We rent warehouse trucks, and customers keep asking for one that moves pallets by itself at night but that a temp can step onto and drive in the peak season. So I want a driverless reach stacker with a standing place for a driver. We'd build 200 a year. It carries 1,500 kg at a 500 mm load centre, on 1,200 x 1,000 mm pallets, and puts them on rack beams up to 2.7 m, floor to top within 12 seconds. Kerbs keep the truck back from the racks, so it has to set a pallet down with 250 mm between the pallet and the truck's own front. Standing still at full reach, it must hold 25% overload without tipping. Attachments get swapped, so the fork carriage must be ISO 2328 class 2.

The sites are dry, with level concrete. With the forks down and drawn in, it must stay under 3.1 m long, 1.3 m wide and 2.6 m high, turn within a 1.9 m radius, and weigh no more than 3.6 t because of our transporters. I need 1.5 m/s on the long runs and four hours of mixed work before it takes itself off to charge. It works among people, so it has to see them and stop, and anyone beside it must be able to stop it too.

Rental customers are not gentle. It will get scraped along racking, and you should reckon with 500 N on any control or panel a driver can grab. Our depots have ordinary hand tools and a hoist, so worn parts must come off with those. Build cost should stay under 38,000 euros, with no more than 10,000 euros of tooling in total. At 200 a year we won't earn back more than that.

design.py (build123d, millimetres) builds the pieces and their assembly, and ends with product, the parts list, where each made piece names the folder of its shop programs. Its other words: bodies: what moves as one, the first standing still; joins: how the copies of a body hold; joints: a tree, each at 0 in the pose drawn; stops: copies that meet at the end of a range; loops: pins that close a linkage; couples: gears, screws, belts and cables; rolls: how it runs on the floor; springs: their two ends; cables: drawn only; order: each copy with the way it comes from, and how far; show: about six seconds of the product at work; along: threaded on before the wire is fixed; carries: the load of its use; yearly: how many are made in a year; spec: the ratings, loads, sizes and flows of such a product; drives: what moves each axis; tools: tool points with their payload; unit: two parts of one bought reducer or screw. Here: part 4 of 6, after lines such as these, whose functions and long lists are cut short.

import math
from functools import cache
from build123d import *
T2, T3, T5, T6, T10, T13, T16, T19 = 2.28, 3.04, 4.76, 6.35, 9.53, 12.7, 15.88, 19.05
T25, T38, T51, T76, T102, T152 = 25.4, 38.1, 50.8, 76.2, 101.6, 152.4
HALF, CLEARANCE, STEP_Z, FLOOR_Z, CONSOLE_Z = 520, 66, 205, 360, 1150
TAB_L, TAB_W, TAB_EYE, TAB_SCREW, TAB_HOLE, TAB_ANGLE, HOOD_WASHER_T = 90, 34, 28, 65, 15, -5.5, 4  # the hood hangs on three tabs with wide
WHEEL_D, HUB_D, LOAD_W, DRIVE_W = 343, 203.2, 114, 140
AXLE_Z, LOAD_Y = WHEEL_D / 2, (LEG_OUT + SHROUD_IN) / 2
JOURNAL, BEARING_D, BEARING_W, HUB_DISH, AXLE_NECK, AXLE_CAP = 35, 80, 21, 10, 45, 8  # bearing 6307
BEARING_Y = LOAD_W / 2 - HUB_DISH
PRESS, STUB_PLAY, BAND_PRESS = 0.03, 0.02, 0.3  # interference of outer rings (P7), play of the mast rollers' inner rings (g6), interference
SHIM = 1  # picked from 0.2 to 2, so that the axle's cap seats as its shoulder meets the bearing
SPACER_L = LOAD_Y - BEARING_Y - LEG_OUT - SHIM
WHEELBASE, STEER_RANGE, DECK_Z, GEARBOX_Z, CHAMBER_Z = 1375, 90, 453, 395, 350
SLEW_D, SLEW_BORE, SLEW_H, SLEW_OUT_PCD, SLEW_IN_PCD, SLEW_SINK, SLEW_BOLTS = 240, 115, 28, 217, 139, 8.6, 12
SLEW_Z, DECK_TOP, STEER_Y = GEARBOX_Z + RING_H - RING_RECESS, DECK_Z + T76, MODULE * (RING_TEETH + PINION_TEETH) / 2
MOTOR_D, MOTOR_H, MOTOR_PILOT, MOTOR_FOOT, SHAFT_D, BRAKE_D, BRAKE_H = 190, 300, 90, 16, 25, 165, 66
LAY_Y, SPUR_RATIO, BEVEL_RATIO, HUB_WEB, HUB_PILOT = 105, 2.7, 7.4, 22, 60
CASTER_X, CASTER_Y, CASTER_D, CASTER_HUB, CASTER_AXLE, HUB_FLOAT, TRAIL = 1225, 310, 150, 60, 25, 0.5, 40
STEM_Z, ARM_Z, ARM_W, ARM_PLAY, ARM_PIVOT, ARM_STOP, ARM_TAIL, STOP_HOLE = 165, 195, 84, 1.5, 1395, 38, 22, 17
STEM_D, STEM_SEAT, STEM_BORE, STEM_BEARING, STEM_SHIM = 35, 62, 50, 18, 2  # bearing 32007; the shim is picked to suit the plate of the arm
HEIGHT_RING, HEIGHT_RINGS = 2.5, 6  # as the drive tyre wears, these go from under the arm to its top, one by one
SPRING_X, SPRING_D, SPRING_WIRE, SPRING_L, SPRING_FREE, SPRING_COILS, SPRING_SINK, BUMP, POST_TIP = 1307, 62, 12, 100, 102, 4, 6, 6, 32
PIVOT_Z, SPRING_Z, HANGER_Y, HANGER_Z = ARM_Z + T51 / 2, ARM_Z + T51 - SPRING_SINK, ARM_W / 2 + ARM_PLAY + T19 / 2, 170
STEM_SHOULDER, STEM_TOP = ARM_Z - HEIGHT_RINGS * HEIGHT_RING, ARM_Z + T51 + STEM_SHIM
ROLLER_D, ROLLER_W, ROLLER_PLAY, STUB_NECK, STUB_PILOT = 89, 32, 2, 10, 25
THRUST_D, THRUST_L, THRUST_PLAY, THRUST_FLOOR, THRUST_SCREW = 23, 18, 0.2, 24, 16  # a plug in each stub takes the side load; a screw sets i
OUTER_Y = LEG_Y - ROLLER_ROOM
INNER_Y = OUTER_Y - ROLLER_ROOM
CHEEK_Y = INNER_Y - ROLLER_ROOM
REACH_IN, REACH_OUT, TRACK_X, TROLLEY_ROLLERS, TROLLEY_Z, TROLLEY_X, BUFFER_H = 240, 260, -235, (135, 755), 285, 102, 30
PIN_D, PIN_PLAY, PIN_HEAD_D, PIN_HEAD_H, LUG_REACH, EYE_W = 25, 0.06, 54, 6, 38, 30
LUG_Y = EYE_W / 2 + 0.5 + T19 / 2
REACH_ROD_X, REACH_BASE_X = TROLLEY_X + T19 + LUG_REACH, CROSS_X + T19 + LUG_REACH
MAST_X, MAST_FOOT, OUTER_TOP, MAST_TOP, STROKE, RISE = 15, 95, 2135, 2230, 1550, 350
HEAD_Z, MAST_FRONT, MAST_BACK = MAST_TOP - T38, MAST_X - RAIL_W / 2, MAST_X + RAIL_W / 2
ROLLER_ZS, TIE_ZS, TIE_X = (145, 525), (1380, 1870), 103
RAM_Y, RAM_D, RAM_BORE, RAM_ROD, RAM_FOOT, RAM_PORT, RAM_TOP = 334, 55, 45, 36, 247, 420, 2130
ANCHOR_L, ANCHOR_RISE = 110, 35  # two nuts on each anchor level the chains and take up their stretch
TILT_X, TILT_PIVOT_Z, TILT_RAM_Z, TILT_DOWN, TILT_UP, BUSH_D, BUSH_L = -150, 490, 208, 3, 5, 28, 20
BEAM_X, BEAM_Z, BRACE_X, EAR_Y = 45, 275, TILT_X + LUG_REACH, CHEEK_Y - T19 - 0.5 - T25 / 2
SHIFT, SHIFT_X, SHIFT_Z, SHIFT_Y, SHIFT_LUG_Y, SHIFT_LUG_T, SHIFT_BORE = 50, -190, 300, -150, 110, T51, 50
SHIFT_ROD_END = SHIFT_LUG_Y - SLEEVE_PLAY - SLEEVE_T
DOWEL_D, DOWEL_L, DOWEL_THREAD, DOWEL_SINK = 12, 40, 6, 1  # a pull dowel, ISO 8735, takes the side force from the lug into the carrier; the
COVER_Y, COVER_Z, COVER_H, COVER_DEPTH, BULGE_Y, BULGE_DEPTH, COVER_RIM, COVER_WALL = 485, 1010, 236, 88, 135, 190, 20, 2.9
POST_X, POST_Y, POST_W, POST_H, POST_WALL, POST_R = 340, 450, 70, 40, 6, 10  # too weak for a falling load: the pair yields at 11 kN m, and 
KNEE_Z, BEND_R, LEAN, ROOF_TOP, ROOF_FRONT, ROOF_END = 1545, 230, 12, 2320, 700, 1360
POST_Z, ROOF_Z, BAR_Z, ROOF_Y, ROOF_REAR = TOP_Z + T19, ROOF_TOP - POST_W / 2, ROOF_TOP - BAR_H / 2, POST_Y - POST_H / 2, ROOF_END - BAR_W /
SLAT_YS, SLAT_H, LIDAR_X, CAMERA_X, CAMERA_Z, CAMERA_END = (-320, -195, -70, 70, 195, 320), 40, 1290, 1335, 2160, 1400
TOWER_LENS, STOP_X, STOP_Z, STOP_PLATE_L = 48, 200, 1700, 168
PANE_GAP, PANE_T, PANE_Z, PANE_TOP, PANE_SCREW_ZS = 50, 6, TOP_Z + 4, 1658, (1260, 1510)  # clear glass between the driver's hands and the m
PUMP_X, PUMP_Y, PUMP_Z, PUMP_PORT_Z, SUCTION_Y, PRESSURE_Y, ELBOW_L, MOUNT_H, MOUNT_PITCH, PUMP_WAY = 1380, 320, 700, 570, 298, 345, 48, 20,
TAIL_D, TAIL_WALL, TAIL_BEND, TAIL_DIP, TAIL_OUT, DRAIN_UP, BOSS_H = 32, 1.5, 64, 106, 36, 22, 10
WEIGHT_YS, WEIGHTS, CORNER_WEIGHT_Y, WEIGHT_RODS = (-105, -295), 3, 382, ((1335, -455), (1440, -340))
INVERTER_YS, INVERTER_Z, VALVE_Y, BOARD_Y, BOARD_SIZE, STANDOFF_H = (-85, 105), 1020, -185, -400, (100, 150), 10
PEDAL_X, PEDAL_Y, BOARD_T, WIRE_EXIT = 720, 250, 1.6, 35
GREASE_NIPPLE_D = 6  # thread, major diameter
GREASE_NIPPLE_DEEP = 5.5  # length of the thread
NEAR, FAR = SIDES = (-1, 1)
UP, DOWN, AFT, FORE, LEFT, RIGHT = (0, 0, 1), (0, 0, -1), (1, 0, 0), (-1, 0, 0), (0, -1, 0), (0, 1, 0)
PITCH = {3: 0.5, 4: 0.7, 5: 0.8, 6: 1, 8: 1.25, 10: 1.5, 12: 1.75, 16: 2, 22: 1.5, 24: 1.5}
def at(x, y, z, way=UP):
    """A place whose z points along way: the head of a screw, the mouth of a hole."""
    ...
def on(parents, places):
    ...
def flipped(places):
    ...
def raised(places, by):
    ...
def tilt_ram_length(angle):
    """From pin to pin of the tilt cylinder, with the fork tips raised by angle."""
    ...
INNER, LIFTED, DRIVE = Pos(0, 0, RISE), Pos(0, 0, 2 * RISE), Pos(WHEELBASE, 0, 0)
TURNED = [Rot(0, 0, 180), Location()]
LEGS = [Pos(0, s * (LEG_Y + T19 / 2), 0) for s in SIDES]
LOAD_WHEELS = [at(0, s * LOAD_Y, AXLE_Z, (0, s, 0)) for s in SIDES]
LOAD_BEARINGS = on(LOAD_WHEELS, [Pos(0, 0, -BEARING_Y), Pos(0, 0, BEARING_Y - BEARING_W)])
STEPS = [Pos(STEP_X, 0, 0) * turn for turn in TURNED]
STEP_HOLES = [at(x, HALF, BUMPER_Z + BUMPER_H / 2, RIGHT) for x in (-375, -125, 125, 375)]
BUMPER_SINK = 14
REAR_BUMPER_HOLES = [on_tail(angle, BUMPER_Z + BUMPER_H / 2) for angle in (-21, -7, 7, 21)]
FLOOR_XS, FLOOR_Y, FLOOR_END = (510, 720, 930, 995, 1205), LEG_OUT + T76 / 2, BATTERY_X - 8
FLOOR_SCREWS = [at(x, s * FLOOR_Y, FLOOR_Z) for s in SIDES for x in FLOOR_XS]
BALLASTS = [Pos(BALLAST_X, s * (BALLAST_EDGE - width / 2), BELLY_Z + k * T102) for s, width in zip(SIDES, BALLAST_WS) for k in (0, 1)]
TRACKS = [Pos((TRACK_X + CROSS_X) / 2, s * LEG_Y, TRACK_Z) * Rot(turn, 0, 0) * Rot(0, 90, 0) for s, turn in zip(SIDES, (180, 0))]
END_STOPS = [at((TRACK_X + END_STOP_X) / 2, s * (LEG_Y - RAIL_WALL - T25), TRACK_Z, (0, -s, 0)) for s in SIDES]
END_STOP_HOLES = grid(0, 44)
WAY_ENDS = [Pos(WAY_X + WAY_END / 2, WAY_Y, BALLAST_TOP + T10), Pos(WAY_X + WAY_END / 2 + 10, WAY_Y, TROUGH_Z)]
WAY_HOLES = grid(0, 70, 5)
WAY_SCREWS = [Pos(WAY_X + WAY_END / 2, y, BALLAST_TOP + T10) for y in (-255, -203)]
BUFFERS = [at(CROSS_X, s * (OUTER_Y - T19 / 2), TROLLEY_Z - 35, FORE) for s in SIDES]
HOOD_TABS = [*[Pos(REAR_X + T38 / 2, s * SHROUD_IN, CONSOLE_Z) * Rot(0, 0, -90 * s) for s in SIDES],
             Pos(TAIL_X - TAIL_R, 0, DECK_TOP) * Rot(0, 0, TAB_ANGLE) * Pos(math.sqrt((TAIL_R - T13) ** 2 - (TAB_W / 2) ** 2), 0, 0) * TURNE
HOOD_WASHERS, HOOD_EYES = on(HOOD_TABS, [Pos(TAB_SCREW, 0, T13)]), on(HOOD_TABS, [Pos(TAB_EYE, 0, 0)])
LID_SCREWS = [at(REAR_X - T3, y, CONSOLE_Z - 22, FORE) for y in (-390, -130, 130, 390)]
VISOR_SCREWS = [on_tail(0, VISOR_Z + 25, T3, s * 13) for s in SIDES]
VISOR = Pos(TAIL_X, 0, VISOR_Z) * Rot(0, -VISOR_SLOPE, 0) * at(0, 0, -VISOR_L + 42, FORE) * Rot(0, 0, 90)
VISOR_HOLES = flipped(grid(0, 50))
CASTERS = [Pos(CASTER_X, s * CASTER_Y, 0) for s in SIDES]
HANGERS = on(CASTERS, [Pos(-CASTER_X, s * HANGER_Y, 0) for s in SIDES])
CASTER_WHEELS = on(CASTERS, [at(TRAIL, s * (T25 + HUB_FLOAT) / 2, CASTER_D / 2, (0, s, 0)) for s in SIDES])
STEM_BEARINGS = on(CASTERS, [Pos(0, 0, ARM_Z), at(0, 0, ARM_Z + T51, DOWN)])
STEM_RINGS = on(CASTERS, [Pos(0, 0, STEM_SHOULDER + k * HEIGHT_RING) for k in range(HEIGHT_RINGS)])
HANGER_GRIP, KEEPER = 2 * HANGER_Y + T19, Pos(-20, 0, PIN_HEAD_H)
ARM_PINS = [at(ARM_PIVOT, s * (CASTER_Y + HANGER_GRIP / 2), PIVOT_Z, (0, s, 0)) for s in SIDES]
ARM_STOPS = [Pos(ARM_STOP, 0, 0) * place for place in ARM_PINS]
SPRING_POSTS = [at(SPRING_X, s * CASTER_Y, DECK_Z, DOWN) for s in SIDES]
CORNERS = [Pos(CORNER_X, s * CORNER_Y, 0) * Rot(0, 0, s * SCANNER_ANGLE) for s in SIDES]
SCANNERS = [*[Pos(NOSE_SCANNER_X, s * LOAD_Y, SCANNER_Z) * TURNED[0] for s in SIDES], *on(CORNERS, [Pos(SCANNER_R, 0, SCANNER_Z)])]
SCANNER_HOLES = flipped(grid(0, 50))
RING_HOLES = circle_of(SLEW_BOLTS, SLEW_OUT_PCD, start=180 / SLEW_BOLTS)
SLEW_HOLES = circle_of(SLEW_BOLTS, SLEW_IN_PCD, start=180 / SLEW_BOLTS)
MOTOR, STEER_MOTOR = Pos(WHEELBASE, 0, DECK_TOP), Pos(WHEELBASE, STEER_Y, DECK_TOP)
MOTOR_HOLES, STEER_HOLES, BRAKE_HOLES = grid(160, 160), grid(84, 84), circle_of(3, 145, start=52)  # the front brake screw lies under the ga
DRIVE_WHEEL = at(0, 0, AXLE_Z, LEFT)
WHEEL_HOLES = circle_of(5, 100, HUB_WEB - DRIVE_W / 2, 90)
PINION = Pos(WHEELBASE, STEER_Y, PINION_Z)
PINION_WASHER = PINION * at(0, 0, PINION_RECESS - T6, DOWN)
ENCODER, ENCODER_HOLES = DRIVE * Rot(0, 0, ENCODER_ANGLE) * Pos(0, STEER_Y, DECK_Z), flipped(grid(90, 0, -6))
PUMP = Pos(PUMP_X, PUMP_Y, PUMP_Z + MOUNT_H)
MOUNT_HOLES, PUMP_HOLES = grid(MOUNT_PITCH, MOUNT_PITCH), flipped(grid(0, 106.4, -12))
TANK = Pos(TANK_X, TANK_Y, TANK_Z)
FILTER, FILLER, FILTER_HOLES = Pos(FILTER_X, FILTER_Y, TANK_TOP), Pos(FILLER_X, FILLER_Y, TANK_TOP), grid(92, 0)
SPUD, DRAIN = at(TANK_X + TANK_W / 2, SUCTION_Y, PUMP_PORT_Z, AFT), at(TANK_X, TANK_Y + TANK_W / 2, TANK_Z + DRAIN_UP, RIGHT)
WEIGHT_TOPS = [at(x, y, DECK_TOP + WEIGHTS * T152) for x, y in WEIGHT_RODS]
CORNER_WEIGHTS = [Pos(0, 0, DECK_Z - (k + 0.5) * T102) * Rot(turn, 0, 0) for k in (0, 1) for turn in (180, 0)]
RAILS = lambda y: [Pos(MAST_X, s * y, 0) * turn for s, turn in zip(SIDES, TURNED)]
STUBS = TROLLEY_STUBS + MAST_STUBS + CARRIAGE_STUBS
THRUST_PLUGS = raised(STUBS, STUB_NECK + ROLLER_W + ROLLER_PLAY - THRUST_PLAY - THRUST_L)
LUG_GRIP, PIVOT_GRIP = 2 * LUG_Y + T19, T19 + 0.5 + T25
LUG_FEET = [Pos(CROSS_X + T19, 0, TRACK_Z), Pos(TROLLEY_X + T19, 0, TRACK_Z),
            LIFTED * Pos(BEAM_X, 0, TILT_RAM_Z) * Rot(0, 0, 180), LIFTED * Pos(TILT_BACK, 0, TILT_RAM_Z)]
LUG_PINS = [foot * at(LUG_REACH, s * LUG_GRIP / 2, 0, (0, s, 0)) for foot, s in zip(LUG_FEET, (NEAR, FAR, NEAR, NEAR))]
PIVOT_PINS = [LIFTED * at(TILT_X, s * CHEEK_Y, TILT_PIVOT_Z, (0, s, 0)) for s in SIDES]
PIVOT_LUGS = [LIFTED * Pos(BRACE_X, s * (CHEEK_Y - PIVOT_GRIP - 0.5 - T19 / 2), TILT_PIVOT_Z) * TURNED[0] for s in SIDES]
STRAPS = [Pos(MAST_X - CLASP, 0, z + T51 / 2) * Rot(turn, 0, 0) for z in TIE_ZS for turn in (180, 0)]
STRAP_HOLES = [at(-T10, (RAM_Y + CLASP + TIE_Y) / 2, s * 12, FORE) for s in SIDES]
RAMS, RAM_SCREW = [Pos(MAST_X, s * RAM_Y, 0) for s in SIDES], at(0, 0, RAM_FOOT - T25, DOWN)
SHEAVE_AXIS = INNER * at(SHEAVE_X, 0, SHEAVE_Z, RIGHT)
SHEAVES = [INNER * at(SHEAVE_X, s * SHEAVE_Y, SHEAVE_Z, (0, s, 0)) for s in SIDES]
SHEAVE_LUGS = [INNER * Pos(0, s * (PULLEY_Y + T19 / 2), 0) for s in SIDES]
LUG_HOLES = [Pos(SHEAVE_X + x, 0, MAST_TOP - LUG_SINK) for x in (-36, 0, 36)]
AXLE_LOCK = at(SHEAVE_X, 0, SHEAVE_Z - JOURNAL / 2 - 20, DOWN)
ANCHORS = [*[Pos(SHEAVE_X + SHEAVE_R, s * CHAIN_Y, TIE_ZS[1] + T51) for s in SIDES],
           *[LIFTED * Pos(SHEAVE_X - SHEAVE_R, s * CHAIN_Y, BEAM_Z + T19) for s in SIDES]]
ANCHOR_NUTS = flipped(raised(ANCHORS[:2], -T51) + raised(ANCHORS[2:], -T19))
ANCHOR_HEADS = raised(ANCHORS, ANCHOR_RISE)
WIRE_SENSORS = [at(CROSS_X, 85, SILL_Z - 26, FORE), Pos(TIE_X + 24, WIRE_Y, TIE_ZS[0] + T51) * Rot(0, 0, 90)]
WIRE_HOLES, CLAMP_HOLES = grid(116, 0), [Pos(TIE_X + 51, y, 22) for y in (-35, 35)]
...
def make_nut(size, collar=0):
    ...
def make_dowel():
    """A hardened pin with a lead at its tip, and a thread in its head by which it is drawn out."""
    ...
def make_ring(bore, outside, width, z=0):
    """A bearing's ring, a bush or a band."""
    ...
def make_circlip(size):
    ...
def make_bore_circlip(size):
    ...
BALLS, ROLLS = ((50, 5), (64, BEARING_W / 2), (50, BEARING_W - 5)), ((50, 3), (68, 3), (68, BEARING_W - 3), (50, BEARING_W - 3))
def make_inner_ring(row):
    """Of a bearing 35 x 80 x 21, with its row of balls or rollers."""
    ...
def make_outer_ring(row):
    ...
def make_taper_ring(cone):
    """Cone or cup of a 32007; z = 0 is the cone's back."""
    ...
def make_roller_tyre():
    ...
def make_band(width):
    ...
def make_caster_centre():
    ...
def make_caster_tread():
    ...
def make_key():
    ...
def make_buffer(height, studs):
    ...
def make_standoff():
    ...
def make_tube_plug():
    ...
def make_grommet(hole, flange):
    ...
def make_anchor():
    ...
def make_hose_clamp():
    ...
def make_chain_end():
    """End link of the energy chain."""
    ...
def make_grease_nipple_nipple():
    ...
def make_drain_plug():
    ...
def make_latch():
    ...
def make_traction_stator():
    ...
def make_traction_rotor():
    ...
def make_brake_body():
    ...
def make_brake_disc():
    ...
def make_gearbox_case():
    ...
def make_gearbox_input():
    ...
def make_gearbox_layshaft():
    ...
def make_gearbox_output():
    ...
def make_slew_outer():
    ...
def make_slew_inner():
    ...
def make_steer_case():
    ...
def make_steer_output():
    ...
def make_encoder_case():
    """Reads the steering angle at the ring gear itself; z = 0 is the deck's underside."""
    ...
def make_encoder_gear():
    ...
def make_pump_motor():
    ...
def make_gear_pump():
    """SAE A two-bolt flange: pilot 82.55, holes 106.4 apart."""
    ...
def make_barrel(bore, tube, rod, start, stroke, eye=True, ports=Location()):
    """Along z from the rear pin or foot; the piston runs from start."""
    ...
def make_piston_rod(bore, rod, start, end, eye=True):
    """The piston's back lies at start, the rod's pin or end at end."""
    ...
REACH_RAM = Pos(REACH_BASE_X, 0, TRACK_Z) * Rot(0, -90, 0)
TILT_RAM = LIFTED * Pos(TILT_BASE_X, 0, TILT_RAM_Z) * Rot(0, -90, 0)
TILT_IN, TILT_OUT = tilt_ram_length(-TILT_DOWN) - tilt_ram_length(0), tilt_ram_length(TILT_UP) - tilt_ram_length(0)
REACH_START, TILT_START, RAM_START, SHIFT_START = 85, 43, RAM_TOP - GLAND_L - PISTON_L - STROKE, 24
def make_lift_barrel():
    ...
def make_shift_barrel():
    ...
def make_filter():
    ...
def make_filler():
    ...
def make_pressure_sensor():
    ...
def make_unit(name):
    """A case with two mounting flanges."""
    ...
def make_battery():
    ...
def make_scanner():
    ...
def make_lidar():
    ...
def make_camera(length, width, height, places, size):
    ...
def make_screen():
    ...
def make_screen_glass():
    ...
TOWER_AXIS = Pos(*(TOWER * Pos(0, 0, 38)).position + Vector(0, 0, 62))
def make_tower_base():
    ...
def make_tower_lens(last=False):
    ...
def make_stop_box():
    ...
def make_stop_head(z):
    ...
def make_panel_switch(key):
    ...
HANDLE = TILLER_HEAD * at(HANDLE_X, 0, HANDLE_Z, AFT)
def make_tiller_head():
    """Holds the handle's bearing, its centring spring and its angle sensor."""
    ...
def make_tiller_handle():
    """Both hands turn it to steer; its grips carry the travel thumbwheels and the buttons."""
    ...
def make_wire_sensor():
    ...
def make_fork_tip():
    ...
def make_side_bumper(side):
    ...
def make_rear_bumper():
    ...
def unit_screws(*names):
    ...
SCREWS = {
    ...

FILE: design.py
    "Console unit screw": ("ISO4762", 5, 14, unit_screws("Computer", "Safety controller", "Fuse box", "Ethernet switch", "Converter", "Sounder", "Pedal")),
    "Wire sensor screw": ("ISO4762", 5, 16, on(WIRE_SENSORS, raised(WIRE_HOLES, EAR))),
    "Clamp screw": ("ISO4762", 5, 30, on(CLAMPS, CLAMP_HOLES)),
    "Laser screw": ("ISO4762", 5, 12, unit_screws("Pallet laser")),
    "Laser plate screw": ("ISO4762", 8, 20, on([LIFTED], LASER_SCREWS)),
    "End stop screw": ("ISO10642", 12, 40, on(END_STOPS, END_STOP_HOLES)),
    "Thrust screw": ("ISO4026", 12, THRUST_SCREW, flipped(raised(THRUST_PLUGS, -THRUST_SCREW) + raised(THRUST_PLUGS, -2 * THRUST_SCREW))),
    "Chain bracket screw": ("ISO10642", 8, 25, WAY_SCREWS),
    "Chain end screw": ("ISO10642", 4, 10, on(WAY_ENDS, WAY_HOLES)),
    "Pane screw": ("ISO7380", 6, 65, raised(PANE_SEATS, PANE_GAP + PANE_T + 1.6)),
    "Top pane screw": ("ISO7380", 6, 16, raised(TOP_PANE_SEATS, PANE_T + 3.2)),
    "Board screw": ("ISO4762", 3, 6, on([BOARD], raised(BOARD_HOLES, BOARD_T))),
    "Cover screw": ("ISO7380", 5, 12, on([COVER], COVER_HOLES) + on([BOX], BOX_HOLES)),
    "Chase screw": ("ISO7380", 5, 12, on(CHASES, CHASE_HOLES)),
    "Floor screw": ("ISO10642", 10, 40, FLOOR_SCREWS),
    "Catch screw": ("ISO4762", 8, 16, on(CATCHES, CATCH_FOOT + CATCH_WALL)),
    "Hood screw": ("ISO4762", 10, 35, raised(HOOD_WASHERS, HOOD_WASHER_T)),

    "Lid screw": ("ISO7380", 6, 16, LID_SCREWS),
    "Visor screw": ("ISO7380", 5, 12, VISOR_SCREWS),
    "Rear camera screw": ("ISO7380", 4, 10, raised(on([VISOR], VISOR_HOLES), T3)),
    "Bumper screw": ("ISO4762", 6, 20, raised(on(STEPS, STEP_HOLES) + REAR_BUMPER_HOLES, BUMPER_SINK)),
    "Guard screw": ("ISO4762", 12, 35, on(GUARD_FEET, GUARD_HOLES)),
    "Panel screw": ("ISO7380", 4, 8, PANEL_SCREWS),
    "Screen screw": ("ISO7380", 4, 10, raised(on([SCREEN], SCREEN_HOLES), T3)),
    "Lamp screw": ("ISO4762", 4, 10, on([TOWER], raised(TOWER_HOLES, EAR))),
    "Lidar screw": ("ISO4762", 5, 12, on([LIDAR], raised(LIDAR_HOLES, EAR))),
    "Camera screw": ("ISO7380", 5, 10, raised(on([CAMERA], CAMERA_HOLES), T3)),
    "Tiller screw": ("ISO4762", 6, 20, on(TILLER_FEET, TILLER_HOLES)),
    "Stop screw": ("ISO4762", 4, 12, on(STOPS, raised(STOP_HOLES, EAR))),
    "Strap screw": ("ISO4762", 8, 25, on(STRAPS, STRAP_HOLES)),
    "Barrel screw": ("ISO10642", 12, 50, on(RAMS, [RAM_SCREW])),
    "Lug screw": ("ISO4762", 10, 50, on(SHEAVE_LUGS, LUG_HOLES)),
    "Rod screw": ("ISO4762", 16, 45, on([INNER], raised(RAMS, MAST_TOP - 17))),
    "Axle set screw": ("ISO4026", 8, 20, on(SHEAVE_LUGS, [AXLE_LOCK])),
    "Pad screw": ("ISO10642", 5, 16, on([LIFTED], on(PADS, PAD_HOLES))),
    "Shift foot screw": ("ISO4762", 10, 35, on([LIFTED], SHIFT_FEET)),
    "Shift lug screw": ("ISO10642", 12, 40, on([LIFTED], SHIFT_LUG_SCREWS)),
    "Shift rod screw": ("ISO4762", 12, 90, on([LIFTED], SLEEVES[1:])),
    "Backrest screw": ("ISO4762", 10, 25, on([LIFTED], BACKREST_SCREWS)),
    "Tip screw": ("ISO4762", 6, 25, on(FORKS, raised(TIP_HOLES, 14))),
}


def screws(name):
    *size, places = SCREWS[name]
    return copies(make_screw(*size), places)


def copies(piece, places):
    return [place * piece for place in places]


HERE = Location()
ROLLER_SEATS = raised(STUBS, STUB_NECK)
SPACERS = raised(LOAD_WHEELS, -BEARING_Y - SPACER_L) + raised(SHEAVES, -SPACER_L)
SHIMS = raised(LOAD_WHEELS, -BEARING_Y - SPACER_L - SHIM)
STOP_NUTS = raised(flipped(ARM_STOPS), HANGER_GRIP)
MOUNTS = on([PUMP], raised(MOUNT_HOLES, -MOUNT_H))
MOUNT_NUTS = raised(MOUNTS, MOUNT_H + 12)
PLUGS = [at(ROOF_END, s * POST_Y, ROOF_Z, AFT) for s in SIDES]

if __name__ == "__main__":
    assembly = Compound(children=[
        *copies(make_leg_plate(), LEGS),  # Leg plate
        *copies(make_shroud_side(), [Pos(0, s * (HALF - T13 / 2), 0) for s in SIDES]),  # Shroud side
        *copies(make_fender(), [Pos(0, s * LOAD_Y, 0) for s in SIDES]),  # Fender
        *copies(make_nose_shelf(), SCANNERS[:2]),  # Nose shelf
        *copies(make_step(), STEPS),  # Step
        *copies(make_step_weight(), [Pos(0, s * FLOOR_Y, 0) for s in SIDES]),  # Step weight
        *copies(make_column(), [Pos(0, 0, (STEP_Z + CONSOLE_Z) / 2) * Rot(turn, 0, 0) for turn in (180, 0)]),  # Column
        HERE * make_front_bulkhead(),  # Front bulkhead-1
        HERE * make_console_top(),  # Console top-1
        HERE * make_belly_plate(),  # Belly plate-1
        HERE * make_cross_member(),  # Cross member-1
        *copies(make_reach_track(), TRACKS),  # Reach track
        *copies(make_end_stop(), END_STOPS),  # End stop
        HERE * make_rear_bulkhead(),  # Rear bulkhead-1
        HERE * make_deck(),  # Deck-1
        *copies(make_caster_hanger(), HANGERS),  # Caster hanger
        *copies(make_corner_shelf(), SCANNERS[2:]),  # Corner shelf
        *copies(make_scanner_guard(), CORNERS),  # Scanner guard
        *copies(make_lug(), on(LUG_FEET, [Pos(0, s * LUG_Y, 0) for s in SIDES]) + PIVOT_LUGS),  # Lug
        Pos(0, -FLOOR_Y, 0) * make_near_sill(),  # Near sill-1
        Pos(0, FLOOR_Y, 0) * make_far_sill(),  # Far sill-1
        *copies(make_narrow_ballast(), BALLASTS[:2]),  # Narrow ballast
        *copies(make_ballast(), BALLASTS[2:]),  # Ballast
        HERE * make_chain_bracket(),  # Chain bracket-1
        *copies(make_chain_end(), WAY_ENDS),  # Chain end
        *copies(make_wide_counterweight(), [Pos(0, 0, DECK_TOP + k * T152) for k in range(WEIGHTS - 1)]),  # Wide counterweight
        Pos(0, 0, DECK_TOP + (WEIGHTS - 1) * T152) * make_counterweight(),  # Counterweight-1
        *copies(make_corner_weight(), CORNER_WEIGHTS),  # Corner weight
        HERE * make_floor(),  # Floor-1
        HERE * make_battery_shelf(),  # Battery shelf-1
        HERE * make_mat(),  # Mat-1
        *copies(make_battery_catch(), CATCHES),  # Battery catch
        *copies(make_chase_cover(), CHASES),  # Chase cover
        HERE * make_hood(),  # Hood-1
        *copies(make_hood_tab(), HOOD_TABS),  # Hood tab
        *copies(make_ring(10.5, 25, HOOD_WASHER_T), HOOD_WASHERS),  # Hood washer
        HERE * make_lid(),  # Lid-1
        HERE * make_visor(),  # Visor-1
        COVER * make_console_cover(),  # Console cover-1
        BOX * make_valve_cover(),  # Valve cover-1
        HERE * make_near_post(),  # Near post-1
        HERE * make_far_post(),  # Far post-1
        *copies(make_guard_foot(), GUARD_FEET),  # Guard foot
        *copies(make_roof_bar(), [Pos(ROOF_FRONT, 0, BAR_Z) * TURNED[0], Pos(ROOF_REAR, 0, BAR_Z)]),  # Roof bar
        *copies(make_slat(), [Pos(0, y, 0) for y in SLAT_YS]),  # Slat
        LIDAR * make_lidar_plate(),  # Lidar plate-1
        HERE * make_camera_hood(),  # Camera hood-1
        LEANING * make_panel(),  # Panel-1
        HERE * make_pane(),  # Pane-1
        *copies(make_pane_strip(), PANE_STRIPS),  # Pane strip
        TOP_PANE * make_top_pane(),  # Top pane-1
        *copies(make_pane_spacer(), PANE_SEATS),  # Pane spacer
        *copies(make_ring(6.4, 12, 1.6), raised(PANE_SEATS, PANE_GAP + PANE_T) + TOP_PANE_SEATS + raised(TOP_PANE_SEATS, PANE_T + 1.6)),  # Pane washer
        HERE * make_tiller_arm(),  # Tiller arm-1
        *copies(make_tiller_flange(), TILLER_FEET),  # Tiller flange
        *copies(make_tube_plug(), PLUGS),  # Tube plug
        *copies(make_grommet(LEAD_HOLE, LEAD_HOLE + 4), [SCREEN_LEAD, *STOP_LEADS]),  # Grommet
        ROOF_LEAD * make_grommet(ROOF_HOLE, ROOF_HOLE + 2),  # Roof grommet-1
        *copies(make_load_hub(), LOAD_WHEELS),  # Load hub
        *copies(make_band(LOAD_W), LOAD_WHEELS),  # Load tyre
        *copies(make_load_axle(), LOAD_WHEELS),  # Load axle
        *copies(make_spacer(), SPACERS),  # Spacer
        *copies(make_distance_sleeve(), LOAD_WHEELS),  # Distance sleeve
        *copies(make_ring(JOURNAL + 0.1, 45, SHIM), SHIMS),  # Wheel shim
        *copies(make_inner_ring(BALLS), LOAD_BEARINGS),  # Bearing inner ring
        *copies(make_outer_ring(BALLS), LOAD_BEARINGS),  # Bearing outer ring
        *copies(make_caster_arm(), CASTERS),  # Caster arm
        *copies(make_arm_pin(), ARM_PINS),  # Arm pin
        *copies(make_caster_stem(), CASTERS),  # Caster stem
        *copies(make_caster_foot(), CASTERS),  # Caster foot
        *copies(make_caster_axle(), on(CASTERS, [at(TRAIL, 0, CASTER_D / 2, RIGHT)])),  # Caster axle
        *copies(make_taper_ring(cone=True), STEM_BEARINGS),  # Stem inner ring
        *copies(make_taper_ring(cone=False), STEM_BEARINGS),  # Stem outer ring
        *copies(make_ring(STEM_D + 0.1, 45, HEIGHT_RING), STEM_RINGS),  # Height ring
        *copies(make_ring(STEM_D + 0.1, 45, STEM_SHIM), raised(CASTERS, ARM_Z + T51)),  # Stem shim
        *copies(make_ring(CASTER_AXLE, 51.9, CASTER_HUB), CASTER_WHEELS),  # Caster bearings
        *copies(make_caster_centre(), CASTER_WHEELS),  # Caster centre
        *copies(make_caster_tread(), CASTER_WHEELS),  # Caster tread
        *copies(make_spring_post(), SPRING_POSTS),  # Spring post
        *copies(make_caster_spring(), [Pos(SPRING_X, s * CASTER_Y, SPRING_Z) for s in SIDES]),  # Caster spring
        DRIVE * make_gearbox_case(),  # Gearbox case-1
        DRIVE * make_gearbox_input(),  # Gearbox input-1
        DRIVE * make_gearbox_layshaft(),  # Gearbox layshaft-1
        DRIVE * make_gearbox_output(),  # Gearbox output-1
        DRIVE * DRIVE_WHEEL * make_drive_hub(),  # Drive hub-1
        DRIVE * DRIVE_WHEEL * make_band(DRIVE_W),  # Drive tyre-1
        DRIVE * Pos(0, 0, GEARBOX_Z) * make_ring_gear(),  # Ring gear-1
        DRIVE * Pos(0, 0, SLEW_Z) * make_slew_outer(),  # Slewing outer ring-1
        DRIVE * Pos(0, 0, SLEW_Z) * make_slew_inner(),  # Slewing inner ring-1
        DRIVE * Pos(0, 0, SLEW_Z + SLEW_H) * make_slewing_seat(),  # Slewing seat-1
        MOTOR * make_traction_stator(),  # Traction stator-1
        MOTOR * make_traction_rotor(),  # Traction rotor-1
        MOTOR * Pos(0, 0, MOTOR_H) * make_brake_body(),  # Brake body-1
        MOTOR * Pos(0, 0, MOTOR_H) * make_brake_disc(),  # Brake disc-1
        STEER_MOTOR * make_steer_case(),  # Steering motor-1
        STEER_MOTOR * make_steer_output(),  # Steering output-1
        PINION * make_pinion(),  # Pinion-1
        PINION * Pos(0, 0, 8) * make_key(),  # Pinion key-1
        PINION_WASHER * make_pinion_washer(),  # Pinion washer-1
        ENCODER * make_encoder_case(),  # Steering encoder-1
        ENCODER * make_encoder_gear(),  # Encoder gear-1
        HERE * make_pump_bracket(),  # Pump bracket-1
        *copies(make_buffer(MOUNT_H, 2), MOUNTS),  # Pump mount
        PUMP * make_pump_motor(),  # Pump motor-1
        PUMP * make_gear_pump(),  # Gear pump-1
        TANK * make_tank_shell(),  # Tank shell-1
        TANK * make_tank_base(),  # Tank base-1
        HERE * make_tank_top(),  # Tank top-1
        HERE * make_suction_tail(),  # Suction tail-1
        TANK * make_baffle(),  # Baffle-1
        DRAIN * make_drain_boss(),  # Drain boss-1
        DRAIN * Pos(0, 0, BOSS_H) * make_drain_plug(),  # Drain plug-1
        FILTER * make_filter(),  # Return filter-1
        FILLER * make_filler(),  # Filler cap-1
        HERE * make_heat_plate(),  # Heat plate-1
        UNITS["Traction inverter"][0] * make_unit("Traction inverter"),  # Traction inverter-1
        UNITS["Pump inverter"][0] * make_unit("Pump inverter"),  # Pump inverter-1
        UNITS["Steering controller"][0] * make_unit("Steering controller"),  # Steering controller-1
        UNITS["Contactor"][0] * make_unit("Contactor"),  # Contactor-1
        UNITS["Battery plug"][0] * make_unit("Battery plug"),  # Battery plug-1
        UNITS["Computer"][0] * make_unit("Computer"),  # Computer-1
        UNITS["Safety controller"][0] * make_unit("Safety controller"),  # Safety controller-1
        UNITS["Fuse box"][0] * make_unit("Fuse box"),  # Fuse box-1
        UNITS["Ethernet switch"][0] * make_unit("Ethernet switch"),  # Ethernet switch-1
        UNITS["Converter"][0] * make_unit("Converter"),  # Converter-1
        UNITS["Sounder"][0] * make_unit("Sounder"),  # Sounder-1
        UNITS["Valve block"][0] * make_unit("Valve block"),  # Valve block-1
        GAUGE * make_pressure_sensor(),  # Pressure sensor-1
        UNITS["Charging contacts"][0] * make_unit("Charging contacts"),  # Charging contacts-1
        UNITS["Pallet laser"][0] * make_unit("Pallet laser"),  # Pallet laser-1
        UNITS["Pedal"][0] * make_unit("Pedal"),  # Pedal-1
        BOARD * make_driver_board(),  # Driver board-1
        *copies(make_standoff(), on([BOARD], BOARD_HOLES)),  # Standoff
        HERE * make_battery(),  # Battery-1
        *copies(make_scanner(), SCANNERS),  # Safety scanner
        LIDAR * make_lidar(),  # Lidar-1
        CAMERA * make_camera(120, 130, 96, CAMERA_HOLES, 5),  # Navigation camera-1
        VISOR * make_camera(70, 66, 38, VISOR_HOLES, 4),  # Rear camera-1
        SCREEN * make_screen(),  # Screen-1
        SCREEN * make_screen_glass(),  # Screen glass-1
        HERE * make_tower_base(),  # Signal tower-1
        TOWER_AXIS * make_tower_lens(),  # Green lens-1
        TOWER_AXIS * Pos(0, 0, TOWER_LENS) * make_tower_lens(),  # Amber lens-1
        TOWER_AXIS * Pos(0, 0, 2 * TOWER_LENS) * make_tower_lens(last=True),  # Red lens-1
        *copies(make_stop_box(), STOPS),  # Stop box
        *copies(make_stop_head(53), STOPS),  # Stop button
        COVER * SWITCHES[0] * make_panel_switch(key=True),  # Key switch-1
        COVER * SWITCHES[1] * make_panel_switch(key=False),  # Console stop-1
        COVER * SWITCHES[1] * make_stop_head(3),  # Console stop button-1
        *copies(make_ring(22, 28, 8, -COVER_WALL - 8), on([COVER], SWITCHES)),  # Switch nut
        HERE * make_tiller_head(),  # Tiller head-1
        HANDLE * make_tiller_handle(),  # Tiller handle-1
        *copies(make_wire_sensor(), WIRE_SENSORS),  # Wire sensor
        HERE * make_side_bumper(NEAR),  # Near bumper-1
        HERE * make_side_bumper(FAR),  # Far bumper-1
        HERE * make_rear_bumper(),  # Rear bumper-1
        *copies(make_buffer(BUFFER_H, 1), BUFFERS),  # Reach buffer
        REACH_RAM * make_barrel(50, 60, 30, REACH_START - 5, REACH_IN + REACH_OUT + 5),  # Reach barrel-1
        REACH_RAM * make_piston_rod(50, 30, REACH_START + REACH_IN, REACH_BASE_X - REACH_ROD_X),  # Reach rod-1
        *copies(make_lug_pin(), LUG_PINS + PIVOT_PINS),  # Lug pin
        *copies(make_trolley_side(), [Pos(0, s * (OUTER_Y - T19 / 2), 0) for s in SIDES]),  # Trolley side
        HERE * make_trolley_beam(),  # Trolley beam-1
        HERE * make_trough(),  # Trough-1
        *copies(make_roller_stub(), STUBS),  # Roller stub
        *copies(make_thrust_plug(), THRUST_PLUGS),  # Thrust plug
        *copies(make_ring(JOURNAL, 55.9, BEARING_W), ROLLER_SEATS),  # Roller inner ring
        *copies(make_roller_tyre(), ROLLER_SEATS),  # Roller
        *copies(make_outer_rail(), RAILS(OUTER_Y)),  # Outer rail
        *copies(make_mast_tie(), [Pos(0, 0, z) for z in TIE_ZS]),  # Mast tie
        *copies(make_cylinder_strap(), STRAPS),  # Cylinder strap
        *copies(make_cylinder_foot(), RAILS(RAM_Y)),  # Cylinder foot
        *copies(make_button_plate(), STOPS),  # Button plate
        *copies(make_lift_barrel(), RAMS),  # Lift barrel
        *copies(make_piston_rod(RAM_BORE, RAM_ROD, RAM_START, HEAD_Z, eye=False), on([INNER], RAMS)),  # Lift rod
        *copies(make_inner_rail(), on([INNER], RAILS(INNER_Y))),  # Inner rail
        INNER * make_inner_tie(),  # Inner tie-1
        INNER * make_mast_head(),  # Mast head-1
        INNER * make_head_skirt(),  # Head skirt-1
        *copies(make_sheave_lug(), SHEAVE_LUGS),  # Sheave lug
        SHEAVE_AXIS * make_sheave_axle(),  # Sheave axle-1
        *copies(make_sheave(), SHEAVES),  # Sheave
        *copies(make_inner_ring(ROLLS), SHEAVES),  # Sheave inner ring
        *copies(make_outer_ring(ROLLS), SHEAVES),  # Sheave outer ring
        SHEAVE_AXIS * make_hose_pulley(),  # Hose pulley-1
        *copies(make_hose_clamp(), CLAMPS),  # Hose clamp
        *copies(make_anchor(), ANCHOR_HEADS),  # Chain anchor
        *copies(make_carriage_side(), [LIFTED * Pos(0, s * (CHEEK_Y - T19 / 2), 0) for s in SIDES]),  # Carriage side
        *copies(make_carriage_beam(), [LIFTED * Pos(BEAM_X, 0, BEAM_Z), LIFTED * Pos(BRACE_X, 0, ROLLER_ZS[1] + 35)]),  # Carriage beam
        LIFTED * make_chain_shelf(),  # Chain shelf-1
        LIFTED * make_tilt_plate(),  # Tilt plate-1
        *copies(make_tilt_ear(), [LIFTED * Pos(0, s * EAR_Y, 0) for s in SIDES]),  # Tilt ear
        *copies(make_ring(PIN_D, BUSH_D + PRESS, BUSH_L, -PIVOT_GRIP + (T25 - BUSH_L) / 2), PIVOT_PINS),  # Tilt bush
        TILT_RAM * make_barrel(63, 75, 35, TILT_START, TILT_OUT - TILT_IN),  # Tilt barrel-1
        TILT_RAM * make_piston_rod(63, 35, TILT_START - TILT_IN, tilt_ram_length(0)),  # Tilt rod-1
        *copies(make_slide_pad(), on([LIFTED], PADS)),  # Slide pad
        LIFTED * SHIFT_RAM * make_shift_barrel(),  # Shift barrel-1
        LIFTED * SHIFT_RAM * make_piston_rod(SHIFT_BORE, 25, SHIFT_START + SHIFT, SHIFT_ROD_END - SHIFT_Y, eye=False),  # Shift rod-1
        LIFTED * make_carrier(),  # Carrier-1
        *copies(make_carrier_hook(), on([LIFTED], HOOKS)),  # Carrier hook
        LIFTED * make_shift_lug(),  # Shift lug-1
        *copies(make_dowel(), DOWELS),  # Shift dowel
        *copies(make_rod_sleeve(), on([LIFTED], SLEEVES)),  # Rod sleeve
        *copies(make_grease_nipple_nipple(), NIPPLES),  # Grease nipple
        LIFTED * make_laser_plate(),  # Laser plate-1
        LIFTED * make_backrest(),  # Backrest-1
        *copies(make_fork(), FORKS),  # Fork
        *copies(make_latch(), on(FORKS, [LATCH])),  # Fork latch
        *copies(make_fork_tip(), FORKS),  # Fork tip sensor
        *copies(make_circlip(JOURNAL), raised(ROLLER_SEATS + SHEAVES, BEARING_W)),  # Roller circlip
        *copies(make_bore_circlip(BEARING_D), raised(SHEAVES, BEARING_W)),  # Sheave circlip
        *copies(make_circlip(STEM_D), raised(CASTERS, STEM_TOP)),  # Stem circlip
        *copies(make_circlip(CASTER_AXLE), raised(CASTER_WHEELS, CASTER_HUB + HUB_FLOAT / 2)),  # Caster circlip

        *copies(make_nut(16), ANCHOR_NUTS + WEIGHT_TOPS + ANCHORS),  # Large nut
        *copies(make_nut(12, collar=3.6), STOP_NUTS),  # Arm stop nut
        *copies(make_nut(8, collar=2.4), MOUNT_NUTS),  # Mount nut
        *screws("Axle screw"),  # Axle screw
        *screws("Scanner screw"),  # Scanner screw
        *screws("Sill screw"),  # Sill screw
        *screws("Ballast bolt"),  # Ballast bolt
        *screws("Arm stop"),  # Arm stop
        *screws("Pin screw"),  # Pin screw
        *screws("Spring post screw"),  # Spring post screw
        *screws("Ring screw"),  # Ring screw
        *screws("Slew screw"),  # Slew screw
        *screws("Wheel bolt"),  # Wheel bolt
        *screws("Motor screw"),  # Motor screw
        *screws("Brake screw"),  # Brake screw
        *screws("Steering screw"),  # Steering screw
        *screws("Pinion screw"),  # Pinion screw
        *screws("Bracket screw"),  # Bracket screw
        *screws("Pump screw"),  # Pump screw
        *screws("Tank screw"),  # Tank screw
        *screws("Filter screw"),  # Filter screw
        *screws("Weight rod"),  # Weight rod
        *screws("Inverter screw"),  # Inverter screw
        *screws("Unit screw"),  # Unit screw
        *screws("Console unit screw"),  # Console unit screw
        *screws("Wire sensor screw"),  # Wire sensor screw
        *screws("Clamp screw"),  # Clamp screw
        *screws("Laser screw"),  # Laser screw
        *screws("Laser plate screw"),  # Laser plate screw
        *screws("Board screw"),  # Board screw
        *screws("Cover screw"),  # Cover screw
        *screws("Chase screw"),  # Chase screw
        *screws("Floor screw"),  # Floor screw
        *screws("Catch screw"),  # Catch screw
        *screws("Hood screw"),  # Hood screw
        *screws("Lid screw"),  # Lid screw
        *screws("Visor screw"),  # Visor screw
        *screws("Rear camera screw"),  # Rear camera screw
        *screws("Bumper screw"),  # Bumper screw
        *screws("Guard screw"),  # Guard screw
        *screws("Panel screw"),  # Panel screw
        *screws("Screen screw"),  # Screen screw
        *screws("Lamp screw"),  # Lamp screw
        *screws("Lidar screw"),  # Lidar screw
        *screws("Camera screw"),  # Camera screw
        *screws("Tiller screw"),  # Tiller screw
        *screws("Stop screw"),  # Stop screw
        *screws("Strap screw"),  # Strap screw
        *screws("Barrel screw"),  # Barrel screw
        *screws("Lug screw"),  # Lug screw
        *screws("Rod screw"),  # Rod screw
        *screws("Axle set screw"),  # Axle set screw
        *screws("Pad screw"),  # Pad screw
        *screws("Shift foot screw"),  # Shift foot screw
        *screws("Shift lug screw"),  # Shift lug screw
        *screws("Shift rod screw"),  # Shift rod screw
        *screws("Backrest screw"),  # Backrest screw
        *screws("Tip screw"),  # Tip screw
        *screws("Encoder screw"),  # Encoder screw
        *screws("End stop screw"),  # End stop screw
        *screws("Thrust screw"),  # Thrust screw
        *screws("Chain bracket screw"),  # Chain bracket screw
        *screws("Chain end screw"),  # Chain end screw
        *screws("Pane screw"),  # Pane screw
        *screws("Top pane screw"),  # Top pane screw
    ])


# ---------------------------------------------------------------- product

GREY, BLACK, ZINC, BARE = "#3f4348 paint", "#1d1e20 plastic", "zinc steel", "steel"
S235, S355, C45, CRMO = "mild steel S235", "structural steel S355", "steel C45", "alloy steel 42CrMo4"
MADE = {
    (S355, GREY): "Leg plate, Shroud side, Belly plate, Cross member, Reach track, Rear bulkhead, Deck, Caster hanger, Lug, Trolley side, Trolley beam, "
                  "Outer rail, Mast tie, Cylinder foot, Inner rail, Inner tie, Mast head, Sheave lug, Carriage side, Carriage beam, Chain shelf, Tilt plate, "
                  "Tilt ear, Carrier, Carrier hook, Shift lug, Caster arm, Caster foot, Caster stem, Load hub, Drive hub, End stop, "
                  "Console top, Near post, Far post, Guard foot, Roof bar, Slat",
    (S235, GREY): "Fender, Nose shelf, Step, Column, Front bulkhead, Corner shelf, Near sill, Far sill, Ballast, Narrow ballast, Counterweight, Wide counterweight, "
                  "Floor, Battery shelf, Hood, Hood tab, Lid, Valve cover, Lidar plate, Camera hood, Panel, Tiller arm, Tiller flange, Pump bracket, "
                  "Tank shell, Tank base, Tank top, Suction tail, Drain boss, Button plate, Head skirt, Backrest, Chase cover, Cylinder strap, Step weight, "
                  "Chain bracket, Trough, Laser plate, Corner weight, Scanner guard, Pane strip",
    (S355, BARE): "Roller stub",
    (S235, BARE): "Baffle",
    (S235, ZINC): "Battery catch, Visor, Spacer, Distance sleeve, Spring post, Pinion washer",
    (C45, GREY): "Load axle",
    (C45, "blackened steel"): "Caster axle, Slewing seat, Sheave, Rod sleeve",
    (CRMO, "blackened steel"): "Arm pin, Lug pin, Sheave axle, Ring gear, Pinion",
    ("phosphor bronze", "bronze"): "Thrust plug",
    ("spring steel", "red paint"): "Caster spring",
    ("aluminium 6061-T6", "aluminium"): "Heat plate",
    ("PA6", BLACK): "Hose pulley, Slide pad, Pane spacer",
    ("ABS", "#44484d plastic"): "Console cover",
    ("rubber", "#6b6c6e rubber"): "Mat",
    ("FR4", "green"): "Driver board",
}


def bought(name, finish, grams, material="steel", *threads):
    return {"bought": name, "finish": finish, "material": material, "grams": grams, **({"threads": sum(threads, [])} if threads else {})}


def tapped(places, size, depth, under=0, male=False):
    return [{"male": male, "d": size, "pitch": PITCH[size], "from": list(a.position), "to": list(b.position)}
            for a, b in zip(raised(places, -under), raised(places, -under - depth))]


GEARBOX = "helical-bevel drive wheel gearbox 20:1, oil bath, taper rollers, 2500 kg"
TRACTION = "AC traction motor 48 V 4 kW 2200 rpm, with a 64-pulse encoder and a two-channel safety encoder"
BRAKE, SLEWING = "spring-applied disc brake 60 N m 24 V 50 W", "sealed crossed roller slewing bearing 115 x 240 x 28, 12 holes a ring"
STEERING = "brushless steering gear motor 48 V 600 W, planetary 100:1, with absolute encoder"
ENCODER_NAME = "two-channel safety encoder, absolute, multi-turn, 24 V, with a measuring gear of 22 teeth, module 3"
TILLER_NAME = "tiller control head 24 V, CAN: self-centring handle with two-channel angle sensor, travel thumbwheels and mode switch"
SHEAVE_BEARING, STEM_BEARING_NAME = "sealed full-complement roller bearing 35 x 80 x 21, 63 kN static", "taper roller bearing 32007 35 x 62 x 18 with sealing ring, 54 kN static"
LIFT_RAM, REACH_RAM_NAME = "lift cylinder 45/36 x 1550, single-acting, with rupture valve, 180 bar", "reach cylinder 50/30 x 505, cushioned, eye ends, 180 bar"
TILT_RAM_NAME, SHIFT_RAM_NAME = "tilt cylinder 63/35 x 40 with position sensor, eye ends, 180 bar", "sideshift cylinder 50/25 x 100 with position sensor, foot mounted, 180 bar"
ROLLER, BALL_BEARING, CASTER_WHEEL = "sealed mast roller bearing 35 x 89 x 32, full complement, 60 kN static", "ball bearing 6307-2RS 35 x 80 x 21", "support wheel 150 x 50 with two ball bearings 6205, polyurethane on cast iron, 800 kg"
TOWER_NAME, STOP_NAME, SCREEN_NAME = "LED signal tower 50 mm, 24 V 3 W, three colours, side bracket", "emergency stop button in a yellow case 68 x 68 x 53, two break contacts", "touch screen 7 inch 24 V 8 W"
PANEL_STOP = "emergency stop button 22 mm, two break contacts"
BOUGHT = {
    "Tube plug": bought("tube plug 70 x 40", BLACK, 16, "HDPE"), "Grommet": bought("snap-in grommet for a 13 mm hole, wall 6", "black rubber", 0.5, "rubber"),
    "Roof grommet": bought("snap-in grommet for an 18 mm hole, wall 6", "black rubber", 0.6, "rubber"),
    "Load tyre": bought("press-on polyurethane tyre 343 x 114 x 203.2", "#2c2c2e rubber", 10500, "polyurethane"),
    "Drive tyre": bought("press-on polyurethane tyre 343 x 140 x 203.2", "#b8683c rubber", 13000, "polyurethane"),
    "Bearing inner ring": bought(BALL_BEARING, BARE, 150), "Bearing outer ring": bought(BALL_BEARING, BARE, 310),
    "Sheave inner ring": bought(SHEAVE_BEARING, BARE, 330), "Sheave outer ring": bought(SHEAVE_BEARING, BARE, 240),
    "Stem inner ring": bought(STEM_BEARING_NAME, BARE, 140), "Stem outer ring": bought(STEM_BEARING_NAME, BARE, 85),
    "Height ring": bought("support ring DIN 988 S 35 x 45 x 2.5", BARE, 12), "Stem shim": bought("shim ring DIN 988 35 x 45 x 2", BARE, 10),
    "Caster bearings": bought(CASTER_WHEEL, BARE, 290), "Caster centre": bought(CASTER_WHEEL, "grey paint", 1779, "cast iron"),
    "Caster tread": bought(CASTER_WHEEL, "#b8683c rubber", 264, "polyurethane"),
    "Roller inner ring": bought(ROLLER, BARE, 240), "Roller": bought(ROLLER, BARE, 880), "Wheel shim": bought("shim ring DIN 988 35 x 45 x 1", BARE, 5),
    "Gearbox case": bought(GEARBOX, "black paint", 30000, "cast iron", tapped(raised(RING_HOLES, GEARBOX_Z), 8, 15)),
    "Gearbox input": bought(GEARBOX, BARE, 420), "Gearbox layshaft": bought(GEARBOX, BARE, 3900),
    "Gearbox output": bought(GEARBOX, BARE, 4200, "steel", tapped(on([DRIVE_WHEEL], WHEEL_HOLES), 12, 13, HUB_WEB)),
    "Slewing outer ring": bought(SLEWING, BARE, 3970), "Slewing inner ring": bought(SLEWING, BARE, 2830, "steel", tapped(raised(SLEW_HOLES, SLEW_H), 8, SLEW_H)),
    "Traction stator": bought(TRACTION, "#2a2b2d paint", 28000, "steel", tapped(raised(BRAKE_HOLES, MOTOR_H), 8, 20)), "Traction rotor": bought(TRACTION, BARE, 12000),
    "Brake body": bought(BRAKE, ZINC, 7000), "Brake disc": bought(BRAKE, "black", 500),
    "Steering motor": bought(STEERING, "aluminium", 10000, "aluminium"), "Steering output": bought(STEERING, BARE, 1700, "steel", tapped([STEER_MOTOR.inverse() * PINION_WASHER], 8, 19, T6 + 0.5)),
    "Steering encoder": bought(ENCODER_NAME, "aluminium", 450, "aluminium"), "Encoder gear": bought(ENCODER_NAME, BLACK, 130, "acetal (POM)"),
    "Pinion key": bought("parallel key DIN 6885 B 10 x 8 x 45", BARE, 28),
    "Pump mount": bought("rubber buffer 30 x 20, two studs M8", "black rubber", 45, "rubber", tapped([HERE], 8, 9, male=True), tapped([Pos(0, 0, MOUNT_H + 24)], 8, 24, male=True)),
    "Reach buffer": bought("rubber buffer 30 x 30, one stud M8", "black rubber", 40, "rubber", tapped([HERE], 8, 9, male=True)),
    "Pump motor": bought("AC pump motor 48 V 9 kW S3 15%, with encoder and pump coupling", "#2a2b2d paint", 42000, "steel", tapped(PUMP_HOLES, 10, 22, 12)),
    "Gear pump": bought("gear pump 14 cm3, SAE A flange, rear ports with elbows, 180 bar", "aluminium", 3400, "aluminium"),
    "Return filter": bought("tank-top return filter 60 l/min, 25 micron, with flange seal and dip tube", "aluminium", 900, "aluminium"),
    "Filler cap": bought("filler breather cap M24 x 1.5 with dipstick", "red plastic", 70, "PA6", tapped([HERE], 24, 12, male=True)),
    "Drain plug": bought("screw plug DIN 908 M22 x 1.5 with seal", ZINC, 48, "steel", tapped([HERE], 22, 12, male=True)),
    "Pressure sensor": bought("two-channel safety pressure sensor 0 to 250 bar, 24 V, M12", "steel", 90, "steel", tapped([HERE], 12, 12, male=True)),
    "Grease nipple": bought("grease nipple M6, DIN 71412 A, straight", ZINC, 3.1, ZINC, tapped([HERE], GREASE_NIPPLE_D, GREASE_NIPPLE_DEEP, male=True)),
    "Shift dowel": bought("hardened dowel pin 12 m6 x 40 with M6 pulling thread, ISO 8735", "ground steel", 33, "hardened steel, 60 HRC", tapped([HERE], DOWEL_THREAD, 2 * DOWEL_THREAD)),
    "Chain end": bought("end link of an energy chain, inside 103 x 25, bend radius 100", BLACK, 70, "PA6"),
    "Top pane": bought("toughened glass pane 854 x 268 x 6, four holes", "clear", 3400, "glass"),
    "Pane": bought("toughened glass pane 940 x 485 x 6, four holes", "clear", 6800, "glass"), "Pane washer": {"bought": "NYLON M6"}, "Hood washer": bought("heavy washer DIN 7349 10.5 x 25 x 4", ZINC, 13),
    "Traction inverter": bought("AC motor controller 48 V 350 A, CAN, safe torque off", BLACK, 2800, "aluminium"),
    "Pump inverter": bought("AC motor controller 48 V 450 A, CAN, safe torque off", BLACK, 2800, "aluminium"),
    "Steering controller": bought("steering controller 48 V 40 A, CAN, safe torque off", BLACK, 550, "aluminium"),
    "Contactor": bought("contactor and fuse block 48 V: contactor 400 A with 24 V coil and mirror contact, precharge relay and resistor, fuses 250 A, 160 A, 40 A and 20 A", BLACK, 1600, "PA6"),
    "Charging contacts": bought("charging contact plate, two poles, 150 A", BLACK, 700, "PA6"),
    "Fuse box": bought("electronic fuse module 24 V, five channels: 15 A, 6 A, 4 A, 3 A and 2 A", "grey plastic", 250, "PC"),
    "Battery plug": bought("battery connector DIN 320 A", BLACK, 600, "PA6"),
    "Computer": bought("fanless navigation computer 24 V 60 W with radio", "aluminium", 2400, "aluminium"),
    "Safety controller": bought("modular safety controller 24 V 15 W, two channels, with encoder inputs, current-limited sensor supplies and force-guided relay outputs", "yellow plastic", 900, "PC"),
    "Ethernet switch": bought("Ethernet switch, 8 ports with current-limited power, 24 V 5 W", "grey paint", 400, "aluminium"),
    "Converter": bought("isolated DC converter 48 V to 24 V 500 W, fused, with on-off input", "aluminium", 1100, "aluminium"),
    "Sounder": bought("warning sounder 24 V 5 W", BLACK, 180, "ABS"),
    "Valve block": bought("hydraulic valve block, four solenoid sections 24 V with load-holding valves, proportional lowering, "
                          "relief 180 bar, 160 bar for sideshift, 140 bar for lift, 120 bar for reach", "aluminium", 9500, "aluminium",
                          tapped([UNITS["Valve block"][0].inverse() * GAUGE], 12, 15)),
    "Pallet laser": bought("pallet laser sensor 24 V 4 W", BLACK, 300, "aluminium"),
    "Pedal": bought("enabling foot switch, flat, 24 V", BLACK, 700),
    "Standoff": bought("hexagon standoff M3 x 10, male and female", "brass", 2, "brass", tapped([HERE], 3, 7), tapped([HERE], 3, 6, STANDOFF_H, male=True)),
    "Battery": bought("lithium iron phosphate battery 48 V 280 Ah in a steel case, with protection, thermistors, heating, CAN and a fused, switched charging input", "#474d54 paint", 136000, "steel",
                      tapped(BATTERY_HOLES, 8, 16, T5), tapped(BATTERY_EYES, 12, 22)),
    "Safety scanner": bought("safety laser scanner 270 degrees, 24 V 6 W", "#26282b plastic", 800, "aluminium", tapped(SCANNER_HOLES, 5, 12)),
    "Lidar": bought("3D lidar 360 degrees, 24 V 8 W", "#6d727a paint", 830, "aluminium"),
    "Navigation camera": bought("stereo navigation camera 24 V 12 W", "#30343c paint", 1300, "aluminium", tapped(CAMERA_HOLES, 5, 10)),
    "Rear camera": bought("3D obstacle camera 24 V 6 W", BLACK, 300, "aluminium", tapped(VISOR_HOLES, 4, 10)),
    "Screen": bought(SCREEN_NAME, BLACK, 650, "ABS", tapped(SCREEN_HOLES, 4, 10)), "Screen glass": bought(SCREEN_NAME, "#7c8a90 plastic", 80, "glass"),
    "Signal tower": bought(TOWER_NAME, BLACK, 160, "PC"), "Green lens": bought(TOWER_NAME, "#5fe8c0 plastic", 40, "PC"),
    "Amber lens": bought(TOWER_NAME, "#5a4420 plastic", 40, "PC"), "Red lens": bought(TOWER_NAME, "#5a2420 plastic", 40, "PC"),
    "Stop box": bought(STOP_NAME, "yellow plastic", 111, "ABS"), "Stop button": bought(STOP_NAME, "red plastic", 28, "PA6"),
    "Key switch": bought("key switch 22 mm, one contact", BLACK, 55, "PA6", tapped([HERE], 22, 14, male=True)),
    "Console stop": bought(PANEL_STOP, "yellow plastic", 25, "PA6", tapped([HERE], 22, 14, male=True)), "Console stop button": bought(PANEL_STOP, "red plastic", 28, "PA6"),
    "Switch nut": bought("ring nut M22 x 1.5 for panel switches", BLACK, 2, "PA6", tapped([HERE], 22, 8, COVER_WALL)),
    "Tiller head": bought(TILLER_NAME, BLACK, 1400, "PA6", tapped(on(TILLER_FEET[1:], TILLER_HOLES), 6, 14, T10)), "Tiller handle": bought(TILLER_NAME, BLACK, 800, "PA6"),
    "Wire sensor": bought("two-channel draw-wire safety encoder 3 m, 24 V", BLACK, 600, "aluminium"),
    "Near bumper": bought("contact safety bumper 60 x 38 x 920, left hand", "#85878a rubber", 1400, "rubber"),
    "Far bumper": bought("contact safety bumper 60 x 38 x 920, right hand", "#85878a rubber", 1400, "rubber"),
    "Rear bumper": bought("contact safety bumper 70 x 38, curved", "#85878a rubber", 2000, "rubber"),
    "Reach barrel": bought(REACH_RAM_NAME, "black paint", 5900), "Reach rod": bought(REACH_RAM_NAME, "chrome", 4100),
    "Lift barrel": bought(LIFT_RAM, GREY, 16000, "steel", tapped([RAM_SCREW], 12, 30, T25)), "Lift rod": bought(LIFT_RAM, "chrome", 13000, "steel", tapped([Pos(0, 0, HEAD_Z)], 16, 36)),
    "Tilt barrel": bought(TILT_RAM_NAME, "black paint", 2300), "Tilt rod": bought(TILT_RAM_NAME, "chrome", 1500),
    "Shift barrel": bought(SHIFT_RAM_NAME, "black paint", 2500), "Shift rod": bought(SHIFT_RAM_NAME, "chrome", 1000, "steel", tapped([Pos(0, 0, SHIFT_ROD_END - SHIFT_Y)], 12, 36)),
    "Chain anchor": bought("leaf chain anchor bolt M16 for BL534", ZINC, 380, "steel", tapped([HERE], 16, ANCHOR_L, male=True)),
    "Hose clamp": bought("five-way hose clamp 12 mm, pitch 20", BLACK, 95, "PP"),
    "Tilt bush": bought("wrapped bush 25 x 28 x 20", "bronze", 18, "bronze"),
    "Fork": bought("forged fork arm ISO 2330, class 2A, 100 x 40 x 1070, 1250 kg at 500, prepared for a tip sensor", "#26282b paint", 46600, "steel", tapped(TIP_HOLES, 6, 20), tapped([LATCH], 16, 30)),
    "Fork latch": bought("spring index plunger M16, pin 13", ZINC, 110, "steel", tapped([HERE], 16, 24, male=True)),
    "Fork tip sensor": bought("fork tip sensor with two contact noses and photosensor, 24 V", BLACK, 450),
    "Roller circlip": bought("shaft circlip DIN 471 35 x 1.5, groove 33 x 1.6", "blackened steel", 4, "spring steel"),
    "Sheave circlip": bought("bore circlip DIN 472 80 x 2.5, groove 83.5 x 2.65", "blackened steel", 22, "spring steel"),
    "Stem circlip": bought("shaft circlip DIN 471 35 x 1.5, groove 33 x 1.6", "blackened steel", 4, "spring steel"),
    "Caster circlip": bought("shaft circlip DIN 471 25 x 1.2, groove 23.9 x 1.3", "blackened steel", 2, "spring steel"),
    "Large nut": {"bought": "ISO4032 M16"}, "Arm stop nut": {"bought": "ISO7040 M12"}, "Mount nut": {"bought": "ISO7040 M8"},
    **{name: {"bought": f"{standard} M{size}x{length}"} for name, (standard, size, length, _) in SCREWS.items()},
}


def c(*items):
    """Names of copies: "Lug 3 4" is Lug-3 and Lug-4, "Lug 1:4" a run, a plain name its first copy, and a screw's name all of them."""
    names = []
    for item in items:
        words = item.split()
        name = " ".join(w for w in words if not w[0].isdigit())
        runs = [[int(n) for n in w.split(":")] for w in words if w[0].isdigit()] or [[1, len(SCREWS[name][3]) if name in SCREWS else 1]]
        names += [f"{name}-{k}" for run in runs for k in range(run[0], run[-1] + 1)]
    return names


def way(place):
    return [round(v, 6) for v in Plane(place).z_dir]


def xyz(place):
    return list(place.position)


def put(item, direction=None, travel=300, **more):
    return {"put": c(*item.split(", ")), **({"from": list(direction), "travel": travel} if direction else {}), **more}


def fit(name, places, travel, first=1):
    """Steps that bring each copy in along the z of its place; copies that come the same way share a step."""
    steps = {}
    for k, place in enumerate(places, first):
        steps.setdefault(tuple(v + 0 for v in way(place)), []).append(f"{name}-{k}")
    return [{"put": names, "from": list(direction), "travel": travel} for direction, names in steps.items()]


def drive_in(name, first=1, last=None, then=()):
    """Screws come along their axes; then is their further way out of a closed room."""
    steps = fit(name, SCREWS[name][3][first - 1:last], SCREWS[name][2] + 3, first)
    return [{"put": s["put"], "path": [[v * s["travel"] for v in s["from"]], *then]} for s in steps] if then else steps


def group(name, steps, direction=None, travel=300, **more):
    return [{"group": name, "steps": steps}, {"put": ["@" + name], **({"from": list(direction), "travel": travel} if direction else {}), **more}]


def rollers(first):
    steps = []
    for k in range(first, first + 4):
        out = way(STUBS[k - 1])
        steps += [put(f"Roller inner ring {k}, Roller {k}", out, 40), put(f"Roller circlip {k}", out, 20), put(f"Thrust plug {k}", out, 30),
                  *[put(f"Thrust screw {n}", [-v for v in out], 48) for n in (k, k + len(STUBS))]]
    return steps


def stubs(first):
    names = [f"{name} {first}:{first + 3}" for name in ("Roller stub", "Roller inner ring", "Roller circlip", "Thrust plug", "Thrust screw")]
    return [*names, f"Thrust screw {first + len(STUBS)}:{first + len(STUBS) + 3}"]


def anchors(k):
    return [*group(f"anchor {k}", [put(f"Chain anchor {k}"), put(f"Large nut {6 + k}", DOWN, ANCHOR_L)], UP, ANCHOR_L), put(f"Large nut {k}", DOWN, 70 if k > 2 else 30)]


def pinned(pin, places, first_screw, travel, first=1):
    return fit(pin, places, travel, first) + drive_in("Pin screw", first_screw, first_screw + len(places) - 1)


def joined(how, *rows):
    return [[a, b, how] for one, others in rows for a in c(one) for b in c(*others.split(", "))]


def hinge(name, parent, place, axis, **more):
    return {"name": name, "type": "hinge", "on": parent, "moves": more.pop("moves", name), "at": xyz(place), "axis": list(axis), **more}


def slide(name, parent, moves, place, axis, low, high):
    return {"name": name, "type": "slide", "on": parent, "moves": moves, "at": xyz(place), "axis": list(axis), "range": [low, high]}


HANDS = ((1, NEAR, "near"), (2, FAR, "far"))
